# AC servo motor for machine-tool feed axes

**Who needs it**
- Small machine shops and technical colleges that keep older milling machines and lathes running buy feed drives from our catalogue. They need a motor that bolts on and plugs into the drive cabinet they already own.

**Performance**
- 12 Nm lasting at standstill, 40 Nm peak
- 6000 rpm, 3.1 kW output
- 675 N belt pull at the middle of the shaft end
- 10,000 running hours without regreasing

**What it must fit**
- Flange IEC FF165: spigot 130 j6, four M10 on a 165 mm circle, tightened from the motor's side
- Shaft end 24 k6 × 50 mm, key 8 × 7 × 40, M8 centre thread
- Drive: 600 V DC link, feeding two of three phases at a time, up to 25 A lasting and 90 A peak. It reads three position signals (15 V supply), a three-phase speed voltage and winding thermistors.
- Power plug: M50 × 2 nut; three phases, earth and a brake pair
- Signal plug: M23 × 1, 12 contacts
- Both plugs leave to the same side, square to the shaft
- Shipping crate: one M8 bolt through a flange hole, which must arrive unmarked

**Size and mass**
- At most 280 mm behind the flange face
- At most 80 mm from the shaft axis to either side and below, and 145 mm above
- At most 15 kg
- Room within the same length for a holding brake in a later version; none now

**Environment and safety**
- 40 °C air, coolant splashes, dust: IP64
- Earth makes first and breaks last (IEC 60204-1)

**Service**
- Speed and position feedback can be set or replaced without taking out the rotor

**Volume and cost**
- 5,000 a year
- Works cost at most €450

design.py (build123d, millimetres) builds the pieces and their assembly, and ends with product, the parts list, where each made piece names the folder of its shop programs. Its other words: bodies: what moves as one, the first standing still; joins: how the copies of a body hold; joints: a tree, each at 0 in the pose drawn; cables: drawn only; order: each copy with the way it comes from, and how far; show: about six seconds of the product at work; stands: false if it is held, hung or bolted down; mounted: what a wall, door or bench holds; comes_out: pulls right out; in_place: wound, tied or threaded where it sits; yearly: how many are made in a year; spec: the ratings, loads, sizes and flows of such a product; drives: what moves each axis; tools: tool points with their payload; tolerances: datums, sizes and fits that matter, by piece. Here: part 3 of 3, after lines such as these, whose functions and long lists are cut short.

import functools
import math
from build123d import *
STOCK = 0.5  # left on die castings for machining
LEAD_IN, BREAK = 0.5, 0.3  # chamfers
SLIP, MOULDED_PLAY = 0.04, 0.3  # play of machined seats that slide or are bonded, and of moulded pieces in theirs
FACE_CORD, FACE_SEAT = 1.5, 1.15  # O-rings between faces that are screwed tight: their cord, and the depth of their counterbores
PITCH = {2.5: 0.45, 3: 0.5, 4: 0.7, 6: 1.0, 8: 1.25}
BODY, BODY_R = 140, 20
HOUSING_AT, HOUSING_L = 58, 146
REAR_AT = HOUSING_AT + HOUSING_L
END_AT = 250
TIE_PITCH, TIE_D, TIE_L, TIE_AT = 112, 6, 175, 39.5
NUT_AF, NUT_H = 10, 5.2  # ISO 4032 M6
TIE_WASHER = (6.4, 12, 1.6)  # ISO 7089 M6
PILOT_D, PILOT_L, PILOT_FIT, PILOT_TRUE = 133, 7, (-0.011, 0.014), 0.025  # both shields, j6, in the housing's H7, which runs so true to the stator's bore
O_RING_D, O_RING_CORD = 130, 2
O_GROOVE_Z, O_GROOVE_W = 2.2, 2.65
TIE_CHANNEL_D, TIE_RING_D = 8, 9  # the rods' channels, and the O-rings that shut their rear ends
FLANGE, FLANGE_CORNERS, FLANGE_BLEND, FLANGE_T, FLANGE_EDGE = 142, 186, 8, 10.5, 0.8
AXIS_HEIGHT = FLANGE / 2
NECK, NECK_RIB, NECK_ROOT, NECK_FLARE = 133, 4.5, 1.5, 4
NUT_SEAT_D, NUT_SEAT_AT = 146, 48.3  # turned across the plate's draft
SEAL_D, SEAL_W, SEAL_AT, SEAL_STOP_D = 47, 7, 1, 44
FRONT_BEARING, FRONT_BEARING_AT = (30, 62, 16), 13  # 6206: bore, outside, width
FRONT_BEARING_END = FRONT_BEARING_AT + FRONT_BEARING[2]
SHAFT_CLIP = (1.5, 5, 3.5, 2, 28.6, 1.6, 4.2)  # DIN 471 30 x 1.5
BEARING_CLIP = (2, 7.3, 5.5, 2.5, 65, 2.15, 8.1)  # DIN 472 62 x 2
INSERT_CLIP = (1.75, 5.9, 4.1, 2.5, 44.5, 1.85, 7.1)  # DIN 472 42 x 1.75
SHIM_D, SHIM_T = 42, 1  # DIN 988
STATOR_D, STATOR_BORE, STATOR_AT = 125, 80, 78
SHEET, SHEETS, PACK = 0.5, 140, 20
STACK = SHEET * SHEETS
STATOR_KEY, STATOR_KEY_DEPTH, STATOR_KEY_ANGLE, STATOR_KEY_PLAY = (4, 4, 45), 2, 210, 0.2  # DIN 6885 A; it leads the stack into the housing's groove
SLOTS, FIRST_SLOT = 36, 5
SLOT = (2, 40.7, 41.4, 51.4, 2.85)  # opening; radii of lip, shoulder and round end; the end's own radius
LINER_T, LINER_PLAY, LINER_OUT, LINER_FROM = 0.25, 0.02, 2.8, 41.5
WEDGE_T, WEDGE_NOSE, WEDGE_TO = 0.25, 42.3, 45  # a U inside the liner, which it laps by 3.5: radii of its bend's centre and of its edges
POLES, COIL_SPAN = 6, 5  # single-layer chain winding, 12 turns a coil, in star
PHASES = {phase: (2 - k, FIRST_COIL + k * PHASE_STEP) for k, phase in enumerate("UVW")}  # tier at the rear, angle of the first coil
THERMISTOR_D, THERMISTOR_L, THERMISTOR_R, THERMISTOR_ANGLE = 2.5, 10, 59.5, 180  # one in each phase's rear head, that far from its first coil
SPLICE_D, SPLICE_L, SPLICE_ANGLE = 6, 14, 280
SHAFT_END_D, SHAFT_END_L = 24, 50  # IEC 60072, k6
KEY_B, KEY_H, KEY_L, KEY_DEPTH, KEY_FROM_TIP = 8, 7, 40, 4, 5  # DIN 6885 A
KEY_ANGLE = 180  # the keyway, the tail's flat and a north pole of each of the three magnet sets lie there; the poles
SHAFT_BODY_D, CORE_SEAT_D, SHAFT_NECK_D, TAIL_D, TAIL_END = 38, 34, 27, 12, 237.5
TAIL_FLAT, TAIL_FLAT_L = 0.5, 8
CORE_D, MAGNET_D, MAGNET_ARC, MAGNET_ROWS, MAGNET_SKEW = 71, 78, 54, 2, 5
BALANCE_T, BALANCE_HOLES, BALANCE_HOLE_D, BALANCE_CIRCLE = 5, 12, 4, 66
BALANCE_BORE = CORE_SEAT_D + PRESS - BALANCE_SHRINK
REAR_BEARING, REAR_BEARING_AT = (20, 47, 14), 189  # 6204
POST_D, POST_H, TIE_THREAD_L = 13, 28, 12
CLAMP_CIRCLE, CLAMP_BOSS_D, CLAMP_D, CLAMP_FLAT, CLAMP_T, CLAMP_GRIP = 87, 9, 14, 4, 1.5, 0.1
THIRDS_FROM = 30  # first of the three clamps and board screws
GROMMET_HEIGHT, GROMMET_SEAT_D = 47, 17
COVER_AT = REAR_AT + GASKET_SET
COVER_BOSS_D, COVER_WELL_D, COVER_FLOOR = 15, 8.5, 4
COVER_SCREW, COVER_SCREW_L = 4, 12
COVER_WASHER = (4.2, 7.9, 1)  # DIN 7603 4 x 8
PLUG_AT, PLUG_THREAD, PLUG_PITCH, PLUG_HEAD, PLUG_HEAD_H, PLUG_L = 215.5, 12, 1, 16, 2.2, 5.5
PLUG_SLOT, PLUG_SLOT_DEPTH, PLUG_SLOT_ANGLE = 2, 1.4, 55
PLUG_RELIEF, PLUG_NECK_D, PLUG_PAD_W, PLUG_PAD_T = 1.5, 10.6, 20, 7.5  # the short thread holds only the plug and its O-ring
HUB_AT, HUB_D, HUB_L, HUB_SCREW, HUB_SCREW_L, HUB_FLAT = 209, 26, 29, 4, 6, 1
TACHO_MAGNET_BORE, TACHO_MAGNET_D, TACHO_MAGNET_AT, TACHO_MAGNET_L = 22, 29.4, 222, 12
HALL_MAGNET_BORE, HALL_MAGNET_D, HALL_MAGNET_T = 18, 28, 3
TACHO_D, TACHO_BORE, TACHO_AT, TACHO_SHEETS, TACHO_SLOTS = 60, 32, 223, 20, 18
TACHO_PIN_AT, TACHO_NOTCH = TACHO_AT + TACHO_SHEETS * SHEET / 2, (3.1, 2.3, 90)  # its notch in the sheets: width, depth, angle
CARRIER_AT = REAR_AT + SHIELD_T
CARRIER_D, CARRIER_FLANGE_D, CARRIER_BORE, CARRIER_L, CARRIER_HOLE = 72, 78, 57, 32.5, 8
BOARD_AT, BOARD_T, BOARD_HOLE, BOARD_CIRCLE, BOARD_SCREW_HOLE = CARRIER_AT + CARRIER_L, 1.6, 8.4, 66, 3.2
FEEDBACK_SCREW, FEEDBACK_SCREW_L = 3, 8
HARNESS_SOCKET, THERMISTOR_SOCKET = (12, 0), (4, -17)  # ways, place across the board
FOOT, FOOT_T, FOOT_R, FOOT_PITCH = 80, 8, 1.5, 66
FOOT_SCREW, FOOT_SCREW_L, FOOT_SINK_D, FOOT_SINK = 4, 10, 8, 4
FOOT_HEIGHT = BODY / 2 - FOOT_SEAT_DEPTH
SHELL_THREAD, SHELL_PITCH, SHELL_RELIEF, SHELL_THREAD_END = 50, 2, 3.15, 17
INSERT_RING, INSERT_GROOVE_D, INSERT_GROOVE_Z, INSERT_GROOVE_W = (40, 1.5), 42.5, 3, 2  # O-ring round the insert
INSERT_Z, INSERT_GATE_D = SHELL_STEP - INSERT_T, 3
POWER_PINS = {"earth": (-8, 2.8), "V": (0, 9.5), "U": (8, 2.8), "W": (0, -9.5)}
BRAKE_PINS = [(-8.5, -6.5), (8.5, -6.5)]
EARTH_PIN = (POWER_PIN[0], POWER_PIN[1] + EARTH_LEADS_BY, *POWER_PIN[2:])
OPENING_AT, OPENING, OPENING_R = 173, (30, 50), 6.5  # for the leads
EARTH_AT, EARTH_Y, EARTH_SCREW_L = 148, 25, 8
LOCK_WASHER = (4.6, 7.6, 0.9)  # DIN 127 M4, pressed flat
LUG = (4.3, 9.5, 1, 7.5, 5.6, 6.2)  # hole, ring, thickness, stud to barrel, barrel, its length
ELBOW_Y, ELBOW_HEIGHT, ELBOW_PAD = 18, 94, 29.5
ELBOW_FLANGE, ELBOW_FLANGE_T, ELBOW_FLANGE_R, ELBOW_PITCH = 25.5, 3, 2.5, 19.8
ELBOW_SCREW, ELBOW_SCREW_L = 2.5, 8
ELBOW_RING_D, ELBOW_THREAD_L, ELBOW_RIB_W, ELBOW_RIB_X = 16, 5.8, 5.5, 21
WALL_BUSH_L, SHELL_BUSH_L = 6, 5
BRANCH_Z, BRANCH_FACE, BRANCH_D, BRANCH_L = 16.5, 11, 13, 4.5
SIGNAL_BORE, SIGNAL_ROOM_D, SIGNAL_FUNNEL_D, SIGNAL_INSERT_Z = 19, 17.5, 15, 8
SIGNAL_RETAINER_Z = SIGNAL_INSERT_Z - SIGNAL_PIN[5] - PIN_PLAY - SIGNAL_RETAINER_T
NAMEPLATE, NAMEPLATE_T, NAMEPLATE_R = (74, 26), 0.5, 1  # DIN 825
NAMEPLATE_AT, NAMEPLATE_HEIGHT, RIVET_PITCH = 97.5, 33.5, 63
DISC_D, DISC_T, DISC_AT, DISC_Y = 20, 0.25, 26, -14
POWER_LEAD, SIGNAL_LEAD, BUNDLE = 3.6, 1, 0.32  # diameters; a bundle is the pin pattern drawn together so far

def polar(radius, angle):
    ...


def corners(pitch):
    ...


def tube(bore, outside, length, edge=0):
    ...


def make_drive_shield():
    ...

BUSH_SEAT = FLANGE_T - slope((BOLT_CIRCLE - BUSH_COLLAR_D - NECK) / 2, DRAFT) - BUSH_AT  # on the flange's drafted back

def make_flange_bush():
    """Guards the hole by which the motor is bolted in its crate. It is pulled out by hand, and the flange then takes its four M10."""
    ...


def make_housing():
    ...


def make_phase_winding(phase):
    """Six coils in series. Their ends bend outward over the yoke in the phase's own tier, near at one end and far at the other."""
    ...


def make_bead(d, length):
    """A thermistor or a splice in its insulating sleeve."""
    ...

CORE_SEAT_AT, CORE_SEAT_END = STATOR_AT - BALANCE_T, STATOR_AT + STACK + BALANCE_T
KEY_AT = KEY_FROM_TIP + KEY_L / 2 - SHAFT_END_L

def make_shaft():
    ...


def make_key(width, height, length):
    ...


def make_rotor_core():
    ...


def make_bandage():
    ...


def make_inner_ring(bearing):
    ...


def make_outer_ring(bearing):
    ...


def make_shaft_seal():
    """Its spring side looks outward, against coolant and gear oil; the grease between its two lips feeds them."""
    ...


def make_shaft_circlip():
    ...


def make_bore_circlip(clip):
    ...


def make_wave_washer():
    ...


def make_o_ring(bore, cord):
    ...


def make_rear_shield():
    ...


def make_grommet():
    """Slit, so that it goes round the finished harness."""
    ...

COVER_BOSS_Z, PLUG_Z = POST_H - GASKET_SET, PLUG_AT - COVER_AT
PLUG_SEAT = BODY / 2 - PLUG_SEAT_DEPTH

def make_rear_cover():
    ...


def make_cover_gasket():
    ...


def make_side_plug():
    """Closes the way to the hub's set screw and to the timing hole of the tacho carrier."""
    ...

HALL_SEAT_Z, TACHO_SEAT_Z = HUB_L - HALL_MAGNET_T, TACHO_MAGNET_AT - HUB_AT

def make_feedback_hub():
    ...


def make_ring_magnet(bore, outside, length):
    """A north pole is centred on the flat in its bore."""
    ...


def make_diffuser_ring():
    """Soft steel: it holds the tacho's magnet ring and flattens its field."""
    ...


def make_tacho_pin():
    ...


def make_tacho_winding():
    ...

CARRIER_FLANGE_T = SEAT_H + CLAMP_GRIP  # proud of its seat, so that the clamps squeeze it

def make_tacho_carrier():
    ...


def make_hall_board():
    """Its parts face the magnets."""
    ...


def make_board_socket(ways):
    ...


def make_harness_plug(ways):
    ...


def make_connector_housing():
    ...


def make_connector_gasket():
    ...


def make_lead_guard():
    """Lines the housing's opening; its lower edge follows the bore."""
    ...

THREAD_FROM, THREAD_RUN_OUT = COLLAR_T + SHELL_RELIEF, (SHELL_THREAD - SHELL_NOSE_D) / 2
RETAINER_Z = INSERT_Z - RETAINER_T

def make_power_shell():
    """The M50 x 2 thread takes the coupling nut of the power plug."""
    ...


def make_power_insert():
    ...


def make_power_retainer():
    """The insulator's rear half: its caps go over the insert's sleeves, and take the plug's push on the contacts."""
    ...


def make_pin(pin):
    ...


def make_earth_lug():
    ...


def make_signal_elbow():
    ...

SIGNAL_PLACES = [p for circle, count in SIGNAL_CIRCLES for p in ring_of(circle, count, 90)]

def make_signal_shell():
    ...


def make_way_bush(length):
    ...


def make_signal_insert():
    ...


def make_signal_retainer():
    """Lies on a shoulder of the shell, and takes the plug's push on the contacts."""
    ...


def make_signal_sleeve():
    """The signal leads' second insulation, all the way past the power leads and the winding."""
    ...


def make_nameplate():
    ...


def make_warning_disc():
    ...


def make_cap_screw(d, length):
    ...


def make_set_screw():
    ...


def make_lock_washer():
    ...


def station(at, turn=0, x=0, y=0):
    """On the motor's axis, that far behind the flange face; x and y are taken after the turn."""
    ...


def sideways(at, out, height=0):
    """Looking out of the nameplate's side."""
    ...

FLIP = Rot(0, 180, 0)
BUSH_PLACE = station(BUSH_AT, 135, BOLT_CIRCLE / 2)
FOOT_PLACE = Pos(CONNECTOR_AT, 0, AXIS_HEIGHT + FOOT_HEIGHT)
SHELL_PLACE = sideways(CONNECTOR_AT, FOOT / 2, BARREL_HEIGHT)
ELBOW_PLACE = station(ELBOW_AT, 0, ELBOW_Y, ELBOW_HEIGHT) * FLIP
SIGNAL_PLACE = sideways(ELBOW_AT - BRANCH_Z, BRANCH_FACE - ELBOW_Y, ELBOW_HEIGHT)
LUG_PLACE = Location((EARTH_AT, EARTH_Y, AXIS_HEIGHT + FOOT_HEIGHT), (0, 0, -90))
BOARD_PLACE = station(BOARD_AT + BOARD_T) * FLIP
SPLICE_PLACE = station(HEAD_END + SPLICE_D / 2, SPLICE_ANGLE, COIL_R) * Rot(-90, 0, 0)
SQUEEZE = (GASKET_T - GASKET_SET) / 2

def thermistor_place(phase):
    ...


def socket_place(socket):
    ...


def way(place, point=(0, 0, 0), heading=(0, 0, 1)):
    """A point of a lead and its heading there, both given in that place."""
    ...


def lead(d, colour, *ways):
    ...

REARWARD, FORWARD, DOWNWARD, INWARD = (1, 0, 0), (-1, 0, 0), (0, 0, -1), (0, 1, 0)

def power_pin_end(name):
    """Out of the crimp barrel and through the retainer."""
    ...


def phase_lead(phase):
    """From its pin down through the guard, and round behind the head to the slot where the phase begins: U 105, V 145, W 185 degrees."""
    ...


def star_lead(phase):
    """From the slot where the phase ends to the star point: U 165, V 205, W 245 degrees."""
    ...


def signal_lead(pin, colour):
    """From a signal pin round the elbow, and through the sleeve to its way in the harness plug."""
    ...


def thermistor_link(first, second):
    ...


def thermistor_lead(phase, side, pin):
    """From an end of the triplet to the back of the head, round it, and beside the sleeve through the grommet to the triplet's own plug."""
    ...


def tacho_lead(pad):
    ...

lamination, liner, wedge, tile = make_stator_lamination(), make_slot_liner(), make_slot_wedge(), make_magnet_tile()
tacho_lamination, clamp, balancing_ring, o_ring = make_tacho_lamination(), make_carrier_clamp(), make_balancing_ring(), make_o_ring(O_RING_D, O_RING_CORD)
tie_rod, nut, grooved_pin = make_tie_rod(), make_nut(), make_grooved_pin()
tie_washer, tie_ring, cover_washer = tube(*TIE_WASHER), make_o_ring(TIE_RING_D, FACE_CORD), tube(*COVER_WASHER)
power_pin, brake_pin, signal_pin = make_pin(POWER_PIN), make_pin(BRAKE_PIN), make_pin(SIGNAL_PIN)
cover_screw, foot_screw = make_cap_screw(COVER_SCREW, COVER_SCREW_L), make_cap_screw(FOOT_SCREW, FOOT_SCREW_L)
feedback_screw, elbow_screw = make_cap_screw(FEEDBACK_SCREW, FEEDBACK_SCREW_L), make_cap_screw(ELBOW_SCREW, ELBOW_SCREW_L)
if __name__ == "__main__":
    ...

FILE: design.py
    thermistor = make_bead(THERMISTOR_D, THERMISTOR_L)
    slot_angles, first_tile = [FIRST_SLOT + 360 * k / SLOTS for k in range(SLOTS)], KEY_ANGLE - (MAGNET_ARC + MAGNET_SKEW) / 2
    tile_places = [(STATOR_AT + row * STACK / MAGNET_ROWS + SLIP / 2, first_tile + 360 * k / POLES + row * MAGNET_SKEW) for row in range(MAGNET_ROWS) for k in range(POLES)]
    thirds = [THIRDS_FROM + 120 * k for k in range(3)]
    o_ring_z, clamp_at, well_at = O_GROOVE_Z + O_GROOVE_W / 2, CARRIER_AT + CARRIER_FLANGE_T, REAR_AT + POST_H + COVER_FLOOR
    assembly = Compound(children=[
        station(HOUSING_AT) * make_housing(),  # Housing-1
        station(0) * make_drive_shield(),  # Drive shield-1
        BUSH_PLACE * make_flange_bush(),  # Flange bush-1
        station(REAR_AT) * make_rear_shield(),  # Rear shield-1
        *[station(at) * o_ring for at in (HOUSING_AT + o_ring_z, REAR_AT - o_ring_z)],  # O-ring
        *[station(TIE_AT + TIE_L, 0, *p) * tie_rod for p in corners(TIE_PITCH)],  # Tie rod
        *[station(REAR_AT + FACE_SEAT / 2, 0, *p) * tie_ring for p in corners(TIE_PITCH)],  # Tie O-ring
        *[station(NUT_SEAT_AT - TIE_WASHER[2], 0, *p) * tie_washer for p in corners(TIE_PITCH)],  # Tie washer
        *[station(NUT_SEAT_AT - TIE_WASHER[2] - NUT_H, 0, *p) * nut for p in corners(TIE_PITCH)],  # Tie nut
        *[station(STATOR_AT + k * SHEET) * lamination for k in range(SHEETS)],  # Stator lamination
        station(STATOR_AT + STATOR_KEY[2] / 2, STATOR_KEY_ANGLE, STATOR_D / 2 - STATOR_KEY_DEPTH) * Rot(0, 90, 0) * make_key(*STATOR_KEY),  # Stator key-1
        *[station(STATOR_AT - LINER_OUT, a, SLOT[3]) * liner for a in slot_angles],  # Slot liner
        *[station(STATOR_AT - LINER_OUT, a, WEDGE_NOSE) * wedge for a in slot_angles],  # Slot wedge
        station(STATOR_AT, PHASES["U"][1]) * make_phase_winding("U"),  # Winding U-1
        station(STATOR_AT, PHASES["V"][1]) * make_phase_winding("V"),  # Winding V-1
        station(STATOR_AT, PHASES["W"][1]) * make_phase_winding("W"),  # Winding W-1
        *[thermistor_place(phase) * thermistor for phase in PHASES],  # Thermistor
        SPLICE_PLACE * make_bead(SPLICE_D, SPLICE_L),  # Star splice-1
        station(0) * make_shaft(),  # Shaft-1
        sideways(KEY_AT, SHAFT_END_D / 2 - KEY_DEPTH) * make_key(KEY_B, KEY_H, KEY_L),  # Parallel key-1
        station(STATOR_AT) * make_rotor_core(),  # Rotor core-1
        *[station(at) * balancing_ring for at in (CORE_SEAT_AT, STATOR_AT + STACK)],  # Balancing ring
        *[station(at, angle) * tile for at, angle in tile_places],  # Magnet tile
        station(CORE_SEAT_AT + LEAD_IN) * make_bandage(),  # Bandage-1
        station(FRONT_BEARING_AT) * make_inner_ring(FRONT_BEARING),  # Front bearing inner ring-1
        station(FRONT_BEARING_AT) * make_outer_ring(FRONT_BEARING),  # Front bearing outer ring-1
        station(FRONT_BEARING_END) * make_bore_circlip(BEARING_CLIP),  # Bearing circlip-1
        station(FRONT_BEARING_AT - SHIM_T) * tube(FRONT_BEARING[0] + SLIP, SHIM_D, SHIM_T),  # Shim ring-1
        station(FRONT_BEARING_AT - SHIM_T - SHAFT_CLIP[0]) * make_shaft_circlip(),  # Shaft circlip-1
        station(SEAL_AT + SEAL_W) * FLIP * make_shaft_seal(),  # Shaft seal-1
        station(REAR_BEARING_AT) * make_inner_ring(REAR_BEARING),  # Rear bearing inner ring-1
        station(REAR_BEARING_AT) * make_outer_ring(REAR_BEARING),  # Rear bearing outer ring-1
        station(REAR_BEARING_AT + REAR_BEARING[2]) * make_wave_washer(),  # Wave washer-1
        station(REAR_AT - STOCK, 0, ELBOW_Y, GROMMET_HEIGHT) * make_grommet(),  # Grommet-1
        station(HUB_AT) * make_feedback_hub(),  # Feedback hub-1
        sideways(PLUG_AT, TAIL_D / 2 - TAIL_FLAT + HUB_SCREW_L) * make_set_screw(),  # Hub set screw-1
        station(TACHO_MAGNET_AT) * make_ring_magnet(TACHO_MAGNET_BORE, TACHO_MAGNET_D, TACHO_MAGNET_L),  # Tacho magnet-1
        station(TACHO_MAGNET_AT) * make_diffuser_ring(),  # Diffuser ring-1
        station(HUB_AT + HALL_SEAT_Z) * make_ring_magnet(HALL_MAGNET_BORE, HALL_MAGNET_D, HALL_MAGNET_T),  # Hall magnet-1
        station(CARRIER_AT) * make_tacho_carrier(),  # Tacho carrier-1
        Pos(TACHO_PIN_AT, 0, AXIS_HEIGHT + CARRIER_D / 2) * make_tacho_pin(),  # Tacho pin-1
        *[station(TACHO_AT + k * SHEET) * tacho_lamination for k in range(TACHO_SHEETS)],  # Tacho lamination
        station(TACHO_AT) * make_tacho_winding(),  # Tacho winding-1
        *[station(clamp_at, a, CLAMP_CIRCLE / 2) * Rot(0, 0, -90) * clamp for a in thirds],  # Carrier clamp
        *[station(clamp_at + CLAMP_T, a, CLAMP_CIRCLE / 2) * feedback_screw for a in thirds],  # Clamp screw
        BOARD_PLACE * make_hall_board(),  # Hall board-1
        *[station(BOARD_AT + BOARD_T, a, BOARD_CIRCLE / 2) * feedback_screw for a in thirds],  # Board screw
        socket_place(HARNESS_SOCKET) * make_board_socket(HARNESS_SOCKET[0]),  # Board socket-1
        socket_place(HARNESS_SOCKET) * make_harness_plug(HARNESS_SOCKET[0]),  # Harness plug-1
        socket_place(THERMISTOR_SOCKET) * make_board_socket(THERMISTOR_SOCKET[0]),  # Thermistor socket-1
        socket_place(THERMISTOR_SOCKET) * make_harness_plug(THERMISTOR_SOCKET[0]),  # Thermistor plug-1
        station(REAR_AT - SQUEEZE) * make_cover_gasket(),  # Cover gasket-1
        station(COVER_AT) * make_rear_cover(),  # Rear cover-1
        *[station(well_at, 0, *p) * cover_washer for p in corners(TIE_PITCH)],  # Sealing ring
        *[station(well_at + COVER_WASHER[2], 0, *p) * cover_screw for p in corners(TIE_PITCH)],  # Cover screw
        sideways(PLUG_AT, PLUG_SEAT - FACE_SEAT / 2) * make_o_ring(PLUG_THREAD, FACE_CORD),  # Plug O-ring-1
        sideways(PLUG_AT, PLUG_SEAT) * Rot(0, 0, PLUG_SLOT_ANGLE) * make_side_plug(),  # Side plug-1
        LUG_PLACE * make_earth_lug(),  # Earth lug-1
        LUG_PLACE * Pos(0, 0, LUG[2]) * make_lock_washer(),  # Lock washer-1
        LUG_PLACE * Pos(0, 0, LUG[2] + LOCK_WASHER[2]) * make_cap_screw(FOOT_SCREW, EARTH_SCREW_L),  # Earth screw-1
        Pos(OPENING_AT, 0, AXIS_HEIGHT + FOOT_HEIGHT) * make_lead_guard(),  # Lead guard-1

        FOOT_PLACE * Pos(0, 0, -SQUEEZE) * make_connector_gasket(),  # Connector gasket-1
        FOOT_PLACE * make_connector_housing(),  # Connector housing-1
        *[FOOT_PLACE * Pos(*p, FOOT_T - FOOT_SINK) * foot_screw for p in corners(FOOT_PITCH)],  # Foot screw
        SHELL_PLACE * make_power_shell(),  # Power shell-1
        SHELL_PLACE * Pos(0, 0, INSERT_GROOVE_Z + INSERT_GROOVE_W / 2) * make_o_ring(*INSERT_RING),  # Insert O-ring-1
        SHELL_PLACE * Pos(0, 0, INSERT_Z) * make_power_insert(),  # Power insert-1
        SHELL_PLACE * Pos(0, 0, INSERT_Z) * make_power_retainer(),  # Power retainer-1
        SHELL_PLACE * Pos(0, 0, RETAINER_Z - INSERT_CLIP[0]) * make_bore_circlip(INSERT_CLIP),  # Insert circlip-1
        SHELL_PLACE * Pos(*POWER_PINS["earth"], INSERT_Z) * make_pin(EARTH_PIN),  # Earth pin-1
        *[SHELL_PLACE * Pos(*POWER_PINS[phase], INSERT_Z) * power_pin for phase in PHASES],  # Power pin
        *[SHELL_PLACE * Pos(*p, INSERT_Z) * brake_pin for p in BRAKE_PINS],  # Brake pin
        ELBOW_PLACE * make_way_bush(WALL_BUSH_L),  # Wall bush-1
        ELBOW_PLACE * Pos(0, 0, FACE_SEAT / 2) * make_o_ring(ELBOW_RING_D, FACE_CORD),  # Elbow O-ring-1
        ELBOW_PLACE * make_signal_elbow(),  # Signal elbow-1
        *[ELBOW_PLACE * Pos(*p, ELBOW_FLANGE_T) * elbow_screw for p in corners(ELBOW_PITCH)],  # Elbow screw
        SIGNAL_PLACE * make_signal_shell(),  # Signal shell-1
        SIGNAL_PLACE * Pos(0, 0, -BRANCH_L) * FLIP * make_way_bush(SHELL_BUSH_L),  # Shell bush-1
        SIGNAL_PLACE * Pos(0, 0, SIGNAL_INSERT_Z) * make_signal_insert(),  # Signal insert-1
        SIGNAL_PLACE * Pos(0, 0, SIGNAL_RETAINER_Z) * make_signal_retainer(),  # Signal retainer-1
        *[SIGNAL_PLACE * Pos(*p, SIGNAL_INSERT_Z) * signal_pin for p in SIGNAL_PLACES],  # Signal pin
        Pos(0, ELBOW_Y, AXIS_HEIGHT) * make_signal_sleeve(),  # Signal sleeve-1
        sideways(NAMEPLATE_AT, BODY / 2, NAMEPLATE_HEIGHT) * make_nameplate(),  # Nameplate-1
        *[sideways(NAMEPLATE_AT + side * RIVET_PITCH / 2, BODY / 2 + NAMEPLATE_T, NAMEPLATE_HEIGHT) * grooved_pin for side in (-1, 1)],  # Grooved pin
        Location((DISC_AT, DISC_Y, AXIS_HEIGHT + NECK / 2)) * make_warning_disc(),  # Warning disc-1
    ])


# ================================================================ product
def copies(piece, count):
    return [f"{piece}-{k + 1}" for k in range(count)]


def made(folder, material, finish, **more):
    return {"folder": folder, "material": material, "finish": finish, **more}


def bought(name, material, finish, grams, **more):
    return {"bought": name, "material": material, "finish": finish, "grams": grams, **more}


def o_ring_of(bore, cord, grams):
    return bought(f"ORING {bore}x{cord}", "rubber FKM", "black rubber", grams)


def thread(male, d, pitch, start, end):
    return {"male": male, "d": d, "pitch": pitch, "from": list(start), "to": list(end)}


def put(names, side, travel=40):
    return {"put": [names] if isinstance(names, str) else names, "from": list(side), "travel": travel}


def pack_steps(k):
    """Builds one pack of the stator's sheets, and lays it on the stack."""
    sheets = [put(sheet, REARWARD, 5) for sheet in LAMINATIONS[k * PACK:(k + 1) * PACK]]
    return [{"group": f"pack {k + 1}", "steps": sheets}, put(f"@pack {k + 1}", REARWARD, 5)]


def radial(angle):
    return (0, *polar(1, angle))


PAINT = "#85878a paint"
UPWARD, OUTWARD = (0, 0, 1), (0, -1, 0)
LAMINATIONS, TACHO_LAMINATIONS = copies("Stator lamination", SHEETS), copies("Tacho lamination", TACHO_SHEETS)
LINERS, WEDGES, TILES = copies("Slot liner", SLOTS), copies("Slot wedge", SLOTS), copies("Magnet tile", POLES * MAGNET_ROWS)
POWER_CONTACTS = ["Earth pin-1", *copies("Power pin", len(PHASES)), *copies("Brake pin", len(BRAKE_PINS))]
SIGNAL_CONTACTS = copies("Signal pin", len(SIGNAL_PLACES))
WINDINGS = [f"Winding {phase}-1" for phase in PHASES]
THERMISTORS = copies("Thermistor", len(PHASES))
SLOT_WINDING = [f"Winding {phase}-1" for phase in "WVVUUW"]  # from the first slot; the belts run U+ W- V+ U- W+ V-
SIGNAL_COLOURS = ("red", "blue", "yellow", "green", "orange", "brown", "grey", "violet", "black", "white", "white")
WIRE = "enamelled copper winding wire 2 x 1.18 mm, grade 2, class F, 600 V, wound in place, its heads taped and laced, impregnated"
PILOT_LANDS = (O_GROOVE_Z / 2, (O_GROOVE_Z + O_GROOVE_W + PILOT_L) / 2)  # on both sides of the O-ring
GREASE = "greased for life with polyurea motor grease for 160 C"
FRONT_BEARING_NAME = f"deep groove ball bearing 6206-2Z/C3, 30 x 62 x 16, {GREASE}"
REAR_BEARING_NAME = f"deep groove ball bearing 6204-2Z/C3, 20 x 47 x 14, {GREASE}"

product = {
    "name": "AC servo motor, 142 mm flange, 12 Nm, 6000 rpm",
    "yearly": 5000,
    "pieces": {
        "Housing": made("housing", "aluminium 6063-T6", PAINT),
        "Drive shield": made("drive_shield", "aluminium A380", PAINT),
        "Flange bush": made("flange_bush", "free-cutting steel 11SMnPb30", "blackened steel"),
        "Rear shield": made("rear_shield", "aluminium A380", "aluminium",
                            threads=[thread(False, TIE_D, PITCH[TIE_D], (*p, FACE_SEAT), (*p, TIE_THREAD_L)) for p in corners(TIE_PITCH)]),
        "Rear cover": made("rear_cover", "aluminium A380", PAINT,
                           threads=[thread(False, PLUG_THREAD, PLUG_PITCH, (FACE_SEAT - PLUG_SEAT, 0, PLUG_Z), (PLUG_PAD_T - STOCK - BODY / 2, 0, PLUG_Z))]),
        "Cover gasket": made("cover_gasket", "rubber FKM", "#6e7073 rubber"),
        "Side plug": made("side_plug", "brass C360", PAINT, threads=[thread(True, PLUG_THREAD, PLUG_PITCH, (0, 0, -PLUG_RELIEF), (0, 0, -PLUG_L))]),
        "Stator lamination": made("stator_lamination", "electrical steel M400-50A", "dark steel"),
        "Slot liner": made("slot_liner", "PET", "#efe6cc plastic"),
        "Slot wedge": made("slot_wedge", "PET", "#efe6cc plastic"),
        "Shaft": made("shaft", "steel C45", "bright steel"),
        "Rotor core": made("rotor_core", "structural steel S355", "steel"),
        "Balancing ring": made("balancing_ring", "aluminium 6061-T6", "aluminium"),
        "Feedback hub": made("feedback_hub", "free-cutting steel 11SMnPb30", "zinc steel"),
        "Diffuser ring": made("diffuser_ring", "mild steel S235", "zinc steel"),
        "Tacho lamination": made("tacho_lamination", "electrical steel M400-50A", "dark steel"),
        "Tacho carrier": made("tacho_carrier", "aluminium 6061-T6", "aluminium"),
        "Carrier clamp": made("carrier_clamp", "steel DC01", "zinc steel"),
        "Hall board": made("hall_board", "FR4", "green plastic"),
        "Connector housing": made("connector_housing", "aluminium A380", PAINT),
        "Connector gasket": made("connector_gasket", "rubber FKM", "black rubber"),
        "Lead guard": made("lead_guard", "PBT-GF30 V0", "black plastic"),
        "Power shell": made("power_shell", "aluminium 6061-T6", "aluminium",
                            threads=[thread(True, SHELL_THREAD, SHELL_PITCH, (0, 0, THREAD_FROM), (0, 0, SHELL_THREAD_END))]),
        "Power insert": made("power_insert", "PBT-GF30 V0", "black plastic"),
        "Power retainer": made("power_retainer", "PBT-GF30 V0", "black plastic"),
        "Earth pin": made("earth_pin", "brass C360", "gold"),
        "Power pin": made("power_pin", "brass C360", "gold"),
        "Brake pin": made("brake_pin", "brass C360", "gold"),
        "Signal elbow": made("signal_elbow", "aluminium A380", PAINT),
        "Signal shell": made("signal_shell", "brass C360", "#909294 metal"),
        "Signal insert": made("signal_insert", "PBT-GF30 V0", "black plastic"),
        "Signal retainer": made("signal_retainer", "PBT-GF30 V0", "black plastic"),
        "Signal pin": made("signal_pin", "brass C360", "gold"),
        "Nameplate": made("nameplate", "aluminium 5052-H32", "#e8e6e2 metal"),
        "Warning disc": made("warning_disc", "PET", "#f0604f plastic"),
        **{f"Winding {phase}": bought(WIRE, "copper", "copper", 490) for phase in PHASES},
        "Tacho winding": bought("enamelled copper winding wire 0.28 mm, grade 2, wound in place in insulated slots as three phases in star", "copper", "copper", 56),
        "Thermistor": bought("PTC thermistor, one bead of a DIN 44082 triplet, 145 C, double insulated with its PTFE leads", "ceramic", "red plastic", 0.4),
        "Star splice": bought("closed-end crimp splice 10 mm2, 600 V, in a glass sleeve", "copper", "white plastic", 2),
        "Magnet tile": bought("samarium-cobalt arc magnet Sm2Co17, 78 x 71 x 35, 54 degrees", "samarium-cobalt", "dark grey metal", 35.9),
        "Bandage": bought("glass banding tape 0.13 mm with epoxy, wound in place in three layers", "glass fibre", "#cdbd7a plastic", 14),
        "Tacho magnet": bought("samarium-cobalt ring magnet 29.4 x 22 x 12, D bore, six poles round its rim", "samarium-cobalt", "dark grey metal", 30),
        "Hall magnet": bought("ferrite ring magnet 28 x 18 x 3, D bore, six poles on its face", "ferrite", "black", 5.3),
        "Front bearing inner ring": bought(FRONT_BEARING_NAME, "bearing steel 100Cr6", "bright steel", 55),
        "Front bearing outer ring": bought(FRONT_BEARING_NAME, "bearing steel 100Cr6", "bright steel", 145),
        "Rear bearing inner ring": bought(REAR_BEARING_NAME, "bearing steel 100Cr6", "bright steel", 30),
        "Rear bearing outer ring": bought(REAR_BEARING_NAME, "bearing steel 100Cr6", "bright steel", 78),
        "Bearing circlip": bought("bore circlip DIN 472 62 x 2, groove 65 x 2.15", "spring steel", "blackened spring steel", 12, flexible=True),
        "Insert circlip": bought("bore circlip DIN 472 42 x 1.75, groove 44.5 x 1.85", "spring steel", "blackened spring steel", 5.4, flexible=True),
        "Shaft circlip": bought("shaft circlip DIN 471 30 x 1.5, groove 28.6 x 1.6", "spring steel", "blackened spring steel", 3.2, flexible=True),
        "Shim ring": bought("shim ring 30 x 42 x 1, steel, DIN 988", "steel strip, cold rolled", "steel", 5.3),
        "Wave washer": bought("wave spring washer for bearing 6204, 46.6 x 39.2 x 0.6, 90 N", "spring steel", "bright steel", 2.3, flexible=True),
        "Shaft seal": bought("rotary shaft seal 30 x 47 x 7, type AS, FKM, packed with grease", "rubber FKM", "black rubber", 16),
        "O-ring": o_ring_of(O_RING_D, O_RING_CORD, 2.4),
        "Insert O-ring": o_ring_of(*INSERT_RING, 0.4),
        "Tie O-ring": o_ring_of(TIE_RING_D, FACE_CORD, 0.1),
        "Plug O-ring": o_ring_of(PLUG_THREAD, FACE_CORD, 0.15),
        "Elbow O-ring": o_ring_of(ELBOW_RING_D, FACE_CORD, 0.2),
        "Sealing ring": bought("flat sealing ring DIN 7603 4 x 8 x 1, soft aluminium, for M4", "aluminium 1050-H14", "aluminium", 0.1),
        "Grommet": bought("slit silicone rubber grommet for a 12 mm hole, 12 x 8, 1.5 mm panel", "silicone", "black rubber", 0.7, flexible=True),
        "Signal sleeve": bought("acrylic-coated glass sleeving 5 x 0.4, class F, 4 kV", "glass fibre", "#d9c27a plastic", 1.3, flexible=True),
        "Wall bush": bought("flanged insulating bush 6 x 8 x 6, flange 12, PA6", "PA6", "white plastic", 0.2),
        "Shell bush": bought("flanged insulating bush 6 x 8 x 5, flange 12, PA6", "PA6", "white plastic", 0.2),
        "Tacho pin": bought("slotted spring pin ISO 8752 3 x 8, heavy duty, 6.32 kN", "spring steel", "oiled spring steel", 0.3),
        "Lock washer": bought("spring lock washer M4, DIN 127 B, 4.1 x 7.6 x 0.9", "zinc steel", "zinc steel", 0.2),
        "Parallel key": bought("parallel key DIN6885 A 8 x 7 x 40, steel C45", "steel C45", "bright steel", 16.8),
        "Stator key": bought("parallel key DIN6885 A 4 x 4 x 45, steel C45", "steel C45", "bright steel", 5.5),
        "Board socket": bought("Minitek 98414 keyed board socket, 2 mm pitch, 12 ways, 2 A, 125 C", "glass-filled polyamide", "black plastic", 0.6),
        "Harness plug": bought("Minitek 90311 keyed crimp plug, 2 mm pitch, 12 ways, 2 A, 125 C", "glass-filled polyamide", "black plastic", 0.5),
        "Thermistor socket": bought("Minitek 98414 keyed board socket, 2 mm pitch, 4 ways, 2 A, 125 C", "glass-filled polyamide", "black plastic", 0.3),
        "Thermistor plug": bought("Minitek 90311 keyed crimp plug, 2 mm pitch, 4 ways, 2 A, 125 C", "glass-filled polyamide", "black plastic", 0.2),
        "Earth lug": bought("crimp ring terminal M4, bare, 4-6 mm2", "copper, tinned", "tin", 1.5),
        "Grooved pin": bought("grooved pin 2.5 x 6, round head, steel, ISO 8746", "mild steel", "blackened steel", 0.3),
        # Rods and cap screws are class 8.8. Every thread but the earth screw's gets removable thread locker, which is no join here
        "Tie rod": {"bought": f"ROD M{TIE_D}x{TIE_L}", "finish": "dark grey paint"},
        "Tie washer": {"bought": f"ISO7089 M{TIE_D}", "finish": "dark grey paint"},
        "Tie nut": {"bought": f"ISO4032 M{TIE_D}", "finish": "dark grey paint"},
        "Cover screw": {"bought": f"ISO4762 M{COVER_SCREW}x{COVER_SCREW_L}"},
        "Foot screw": {"bought": f"ISO4762 M{FOOT_SCREW}x{FOOT_SCREW_L}", "finish": PAINT},
        "Earth screw": {"bought": f"ISO4762 M{FOOT_SCREW}x{EARTH_SCREW_L}"},
        "Elbow screw": {"bought": f"ISO4762 M{ELBOW_SCREW}x{ELBOW_SCREW_L}", "finish": PAINT},
        "Clamp screw": {"bought": f"ISO4762 M{FEEDBACK_SCREW}x{FEEDBACK_SCREW_L}"},
        "Board screw": {"bought": f"ISO4762 M{FEEDBACK_SCREW}x{FEEDBACK_SCREW_L}"},
        "Hub set screw": {"bought": f"ISO4026 M{HUB_SCREW}x{HUB_SCREW_L}"},
    },
    "bodies": {
        "stator": ["Housing-1"],
        "rotor": ["Shaft-1", "Parallel key-1", "Rotor core-1", *copies("Balancing ring", 2), *TILES, "Bandage-1",
                  "Front bearing inner ring-1", "Rear bearing inner ring-1", "Shim ring-1", "Shaft circlip-1",
                  "Feedback hub-1", "Hub set screw-1", "Tacho magnet-1", "Diffuser ring-1", "Hall magnet-1"],
        "transit bush": ["Flange bush-1"],
    },
    "joints": [{"name": "shaft", "type": "hinge", "on": "stator", "moves": "rotor",
                "at": [FRONT_BEARING_AT + FRONT_BEARING[2] / 2, 0, AXIS_HEIGHT], "axis": list(REARWARD)},
               {"name": "transit bush", "type": "slide", "on": "stator", "moves": "transit bush", "comes_out": True, "range": [0, BUSH_SEAT - 2 * LEAD_IN],
                "at": list(BUSH_PLACE.position), "axis": list(REARWARD)}],
    # Direct drive: 0.57 Nm/A x 21 A at stall, 80 A at the peak; 6000 rpm takes 390 V of the 600 V link.
    # A phase is 25 m of wire, 0.20 ohm cold and 0.28 hot: 245 W at stall, and a rise of about 85 K of class F's 105.
    # The lasting torque falls from 12 Nm at stall to 5 Nm at 6000 rpm; rated gives the first
    "drives": [{"joint": "shaft", "by": ["Winding U-1", "Magnet tile-1"], "rated": 12, "peak": 40, "speed": 36000, "brake": False}],
    # The motor lifts no payload: this is the 675 N that a belt may pull across its shaft end, as a mass
    "tools": [{"on": "Shaft-1", "at": [KEY_AT, 0, AXIS_HEIGHT], "payload_kg": 68}],
    "joins": [
        *[[a, b, "weld"] for a, b in zip(LAMINATIONS, LAMINATIONS[1:])],  # six TIG seams along the stack
        *[[sheet, "Housing-1", join] for sheet in LAMINATIONS for join in ("press", "glue")],  # shrunk in, and bonded while hot
        ["Stator key-1", LAMINATIONS[PACK], "press"], ["Stator key-1", "Housing-1", "glue"],  # the same epoxy fills the key's play
        *[[piece, SLOT_WINDING[k % len(SLOT_WINDING)], "glue"] for group in (LINERS, WEDGES) for k, piece in enumerate(group)],  # impregnating resin
        *[[liner, LAMINATIONS[0], "glue"] for liner in LINERS],
        *[[bead, winding, "glue"] for bead, winding in zip(THERMISTORS, WINDINGS)], ["Star splice-1", "Winding U-1", "glue"],  # laced on, then impregnated
        *[[piece, "Shaft-1", "press"] for piece in ("Rotor core-1", "Balancing ring-1", "Balancing ring-2", "Parallel key-1")],
        ["Front bearing inner ring-1", "Shaft-1", "press"], ["Rear bearing inner ring-1", "Shaft-1", "press"],
        *[[tile, "Rotor core-1", "glue"] for tile in TILES],  # set out by a bonding fixture that the shaft's keyway indexes
        *[[piece, "Bandage-1", "glue"] for piece in TILES + copies("Balancing ring", 2)],
        ["Shaft seal-1", "Drive shield-1", "press"], ["Warning disc-1", "Drive shield-1", "glue"],
        ["Tacho magnet-1", "Feedback hub-1", "glue"], ["Hall magnet-1", "Feedback hub-1", "glue"], ["Diffuser ring-1", "Tacho magnet-1", "glue"],
        *[[a, b, "glue"] for a, b in zip(TACHO_LAMINATIONS, TACHO_LAMINATIONS[1:])],  # bonding varnish
        *[[sheet, "Tacho carrier-1", "glue"] for sheet in TACHO_LAMINATIONS], ["Tacho winding-1", TACHO_LAMINATIONS[0], "glue"],
        ["Tacho pin-1", "Tacho carrier-1", "press"], ["Board socket-1", "Hall board-1", "solder"], ["Thermistor socket-1", "Hall board-1", "solder"],
        # Both plugs are held by their contacts and a friction detent; they pull out by hand
        ["Harness plug-1", "Board socket-1", "press"], ["Thermistor plug-1", "Thermistor socket-1", "press"],
        ["Power shell-1", "Connector housing-1", "press"], ["Signal shell-1", "Signal elbow-1", "press"],  # both with retaining compound, which seals them
        ["Signal insert-1", "Signal shell-1", "glue"], ["Signal sleeve-1", "Wall bush-1", "glue"],
        ["Lead guard-1", "Housing-1", "glue"], ["Wall bush-1", "Connector housing-1", "glue"], ["Shell bush-1", "Signal shell-1", "glue"],
        *[[pin, "Housing-1", "press"] for pin in copies("Grooved pin", 2)],
    ],
    # Supply rails, both from the drive in the cabinet, whose emergency stop brakes the motor and blocks its pulses:
    #   600 V DC link, switched as U, V, W: 21 A at stall, 80 A peak. Power pins 3, 2 and 4, leads of 4 mm2 to the windings, star splice.
    #   Earth: power pin 1, which leads, 4 mm2 to the lug on the housing's bare seat; connector housing, elbow and both shells are
    #   bonded to that seat by bare faces. The two brake pins stay free: this version has no brake.
    #   +15 V, 60 mA for the Hall board: signal pins 1 and 2, through the sleeve and the harness plug.
    # Sensors, each to its input of the drive, all by the harness plug: Hall signals on signal pins 3 to 5; tacho phases and star point
    #   on 6 to 9, from the board's pads; the three thermistors in series on 10 and 11, from their own plug on the board. Pin 12 is spare.
    # Power and star leads are laced to the rear winding head; the signal leads keep clear of it, in their sleeve and behind the guard's partition.
    "cables": [
        *[phase_lead(phase) for phase in PHASES], *[star_lead(phase) for phase in PHASES],
        lead(POWER_LEAD, "green-yellow", *power_pin_end("earth"), way(LUG_PLACE, (LUG[3] + LUG[5], 0, LUG[4] / 2), FORWARD)),
        *[signal_lead(pin, colour) for pin, colour in enumerate(SIGNAL_COLOURS)], *[tacho_lead(pad) for pad in range(4)],
        thermistor_lead("U", -1, 1), thermistor_link("U", "V"), thermistor_link("V", "W"), thermistor_lead("W", 1, 0),
    ],
    "order": [
        put("Housing-1", UPWARD),
        {"group": "wound stator", "steps": [
            *[step for k in range(SHEETS // PACK) for step in pack_steps(k)], put(LINERS, REARWARD, 75),
            *[{"put": [winding], "in_place": "wound"} for winding in WINDINGS], put(WEDGES, REARWARD, 100),
            *[put(bead, radial(first_coil + THERMISTOR_ANGLE), 10) for bead, (_, first_coil) in zip(THERMISTORS, PHASES.values())],
            put("Star splice-1", REARWARD, 20), put("Stator key-1", radial(STATOR_KEY_ANGLE), 10)]},
        put("@wound stator", REARWARD, 160), put("Lead guard-1", UPWARD, 20),
        # The motor is wired while both its ends are open. Each contact is crimped bare, on a lead that runs through its retainer.
        put("Earth lug-1", UPWARD, 15), put("Lock washer-1", UPWARD, 15), put("Earth screw-1", UPWARD, 15),
        {"group": "power connector", "steps": [
            put("Connector housing-1", UPWARD),
            {"group": "power socket", "steps": [put("Power shell-1", OUTWARD), put("Insert O-ring-1", INWARD, 15)]},
            put("@power socket", OUTWARD, 20),
            {"group": "power contacts", "steps": [put("Power insert-1", INWARD), put(POWER_CONTACTS, INWARD, 32), put("Power retainer-1", INWARD, 15)]},
            {"put": ["@power contacts"], "path": [[0, 32, 0], [0, 0, -60]]}, {"put": ["Insert circlip-1"], "path": [[0, 15, 0], [0, 0, -60]]},
            put("Wall bush-1", FORWARD, 15), put("Connector gasket-1", DOWNWARD, 15)]},
        put("@power connector", UPWARD, 20), {"put": ["Signal sleeve-1"], "in_place": "threaded"}, put(copies("Foot screw", 4), UPWARD, 60),
        # The signal connector comes with its leads. The sleeve guides them from the wall bush to the open rear, where they get their plug.
        {"group": "signal connector", "steps": [
            put("Signal elbow-1", FORWARD),
            {"group": "signal socket", "steps": [put("Signal shell-1", OUTWARD), put("Shell bush-1", INWARD, 15)]},
            put("@signal socket", OUTWARD, 15), put("Elbow O-ring-1", REARWARD, 15), put("Signal retainer-1", OUTWARD, 20),
            {"group": "signal contacts", "steps": [put("Signal insert-1", OUTWARD), put(SIGNAL_CONTACTS, INWARD, 15)]},
            put("@signal contacts", OUTWARD, 20)]},
        put("@signal connector", FORWARD, 20), put(copies("Elbow screw", 4), FORWARD),
        {"group": "drive end", "steps": [
            put("Drive shield-1", FORWARD), put("O-ring-1", REARWARD, 15),
            put(["Front bearing outer ring-1", "Front bearing inner ring-1"], REARWARD, 60), put("Bearing circlip-1", REARWARD),
            {"group": "rotor", "steps": [
                put("Shaft-1", FORWARD), put("Balancing ring-1", REARWARD, 160), put("Rotor core-1", REARWARD, 160), put("Balancing ring-2", REARWARD, 90),
                *[put(tile, radial(KEY_ANGLE + 360 * k / POLES), 20) for k, tile in enumerate(TILES)], {"put": ["Bandage-1"], "in_place": "wound"},
                put(["Rear bearing inner ring-1", "Rear bearing outer ring-1"], REARWARD, 55)]},
            put("@rotor", REARWARD, 120), put("Shim ring-1", FORWARD, 70), put("Shaft circlip-1", FORWARD, 70), put("Shaft seal-1", FORWARD, 70)]},
        put("@drive end", FORWARD, 182),
        {"group": "rear end", "steps": [
            put("Rear shield-1", REARWARD), put("O-ring-2", FORWARD, 25), put("Wave washer-1", FORWARD, 25),
            put(copies("Tie O-ring", 4), FORWARD, 15), put(copies("Tie rod", 4), FORWARD, 30)]},
        put("@rear end", REARWARD, 200), put("Grommet-1", REARWARD, 15),  # both plugs are passed through the shield's hole before it goes home
        *[{"put": copies(piece, 4)[k:k + 2], "path": [[-12, 0, 0], [0, 0, rise]]} for piece in ("Tie washer", "Tie nut") for k, rise in ((0, 25), (2, -25))],
        {"group": "feedback rotor", "steps": [
            put("Feedback hub-1", REARWARD), put("Tacho magnet-1", REARWARD, 25), put("Diffuser ring-1", REARWARD, 25), put("Hall magnet-1", REARWARD, 15)]},
        put("@feedback rotor", REARWARD), put("Hub set screw-1", OUTWARD, 70),
        {"group": "tacho", "steps": [
            put("Tacho carrier-1", REARWARD), put("Tacho pin-1", UPWARD, 15),
            {"group": "tacho stator", "steps": [*[put(sheet, REARWARD, 5) for sheet in TACHO_LAMINATIONS], {"put": ["Tacho winding-1"], "in_place": "wound"}]},
            put("@tacho stator", REARWARD, 30)]},
        put("@tacho", REARWARD), put(copies("Carrier clamp", 3), REARWARD), put(copies("Clamp screw", 3), REARWARD),
        {"group": "board", "steps": [put("Hall board-1", REARWARD), put(["Board socket-1", "Thermistor socket-1"], FORWARD, 10)]},
        put("@board", REARWARD, 20), put(copies("Board screw", 3), REARWARD, 15),
        {"put": ["Harness plug-1", "Thermistor plug-1"], "path": [[-8, 0, 0], [0, 0, 35]]},
        put("Cover gasket-1", REARWARD, 50), put("Rear cover-1", REARWARD, 50), put(copies("Sealing ring", 4), REARWARD, 30), put(copies("Cover screw", 4), REARWARD, 30),
        put("Plug O-ring-1", OUTWARD, 15), put("Side plug-1", OUTWARD, 15),
        put("Nameplate-1", OUTWARD, 15), put(copies("Grooved pin", 2), OUTWARD, 15), put("Warning disc-1", UPWARD, 15), put("Parallel key-1", OUTWARD, 15),
        {"put": ["Flange bush-1"], "path": [[FLANGE_T + 2, 0, 0], [0, -20, 20]]},
    ],
    "show": [{"move": {"shaft": 1080}, "seconds": 2.5}, {"move": {"shaft": 360}, "seconds": 1.7},
             {"move": {"shaft": 270}, "seconds": 0.6}, {"move": {"shaft": 0}, "seconds": 1.2}],
    "tolerances": {
        "Housing": {"datums": [[BODY / 2 - 1, 0, 0], [PILOT_D / 2, 0, PILOT_L / 2]],
                    "features": [{"at": [d / 2, 0, z], "d": d, "size": "H7", "position": PILOT_TRUE} for d, z in ((STATOR_D, HOUSING_L / 2), (PILOT_D, HOUSING_L - PILOT_L / 2))]},
        "Drive shield": {"features": [{"at": [PILOT_D / 2, 0, HOUSING_AT + z], "size": list(PILOT_FIT)} for z in PILOT_LANDS]},
        "Rear shield": {"features": [{"at": [PILOT_D / 2, 0, -z], "size": list(PILOT_FIT)} for z in PILOT_LANDS]},
        "Balancing ring": {"features": [{"at": [BALANCE_BORE / 2, 0, BALANCE_T / 2], "size": "H6"}]},
    },
    "stands": False,
    "mounted": ["Drive shield-1"],
    "spec": {
        "size": [SHAFT_END_L + END_AT, FLANGE, None], "grams": 13500, "volts": 600, "watts": 3100, "ip": 64,
        "mates": [["Drive shield-1", "PCD 165"], ["Shaft-1", "M8"], ["Signal shell-1", "M23x1"], ["Power shell-1", "M50x2"]],
        "loads": [{"joint": "shaft", "newton_metres": 40}, {"on": "Shaft-1", "newtons": 675, "way": list(DOWNWARD), "at": [KEY_AT, 0, AXIS_HEIGHT]}],
    },
}
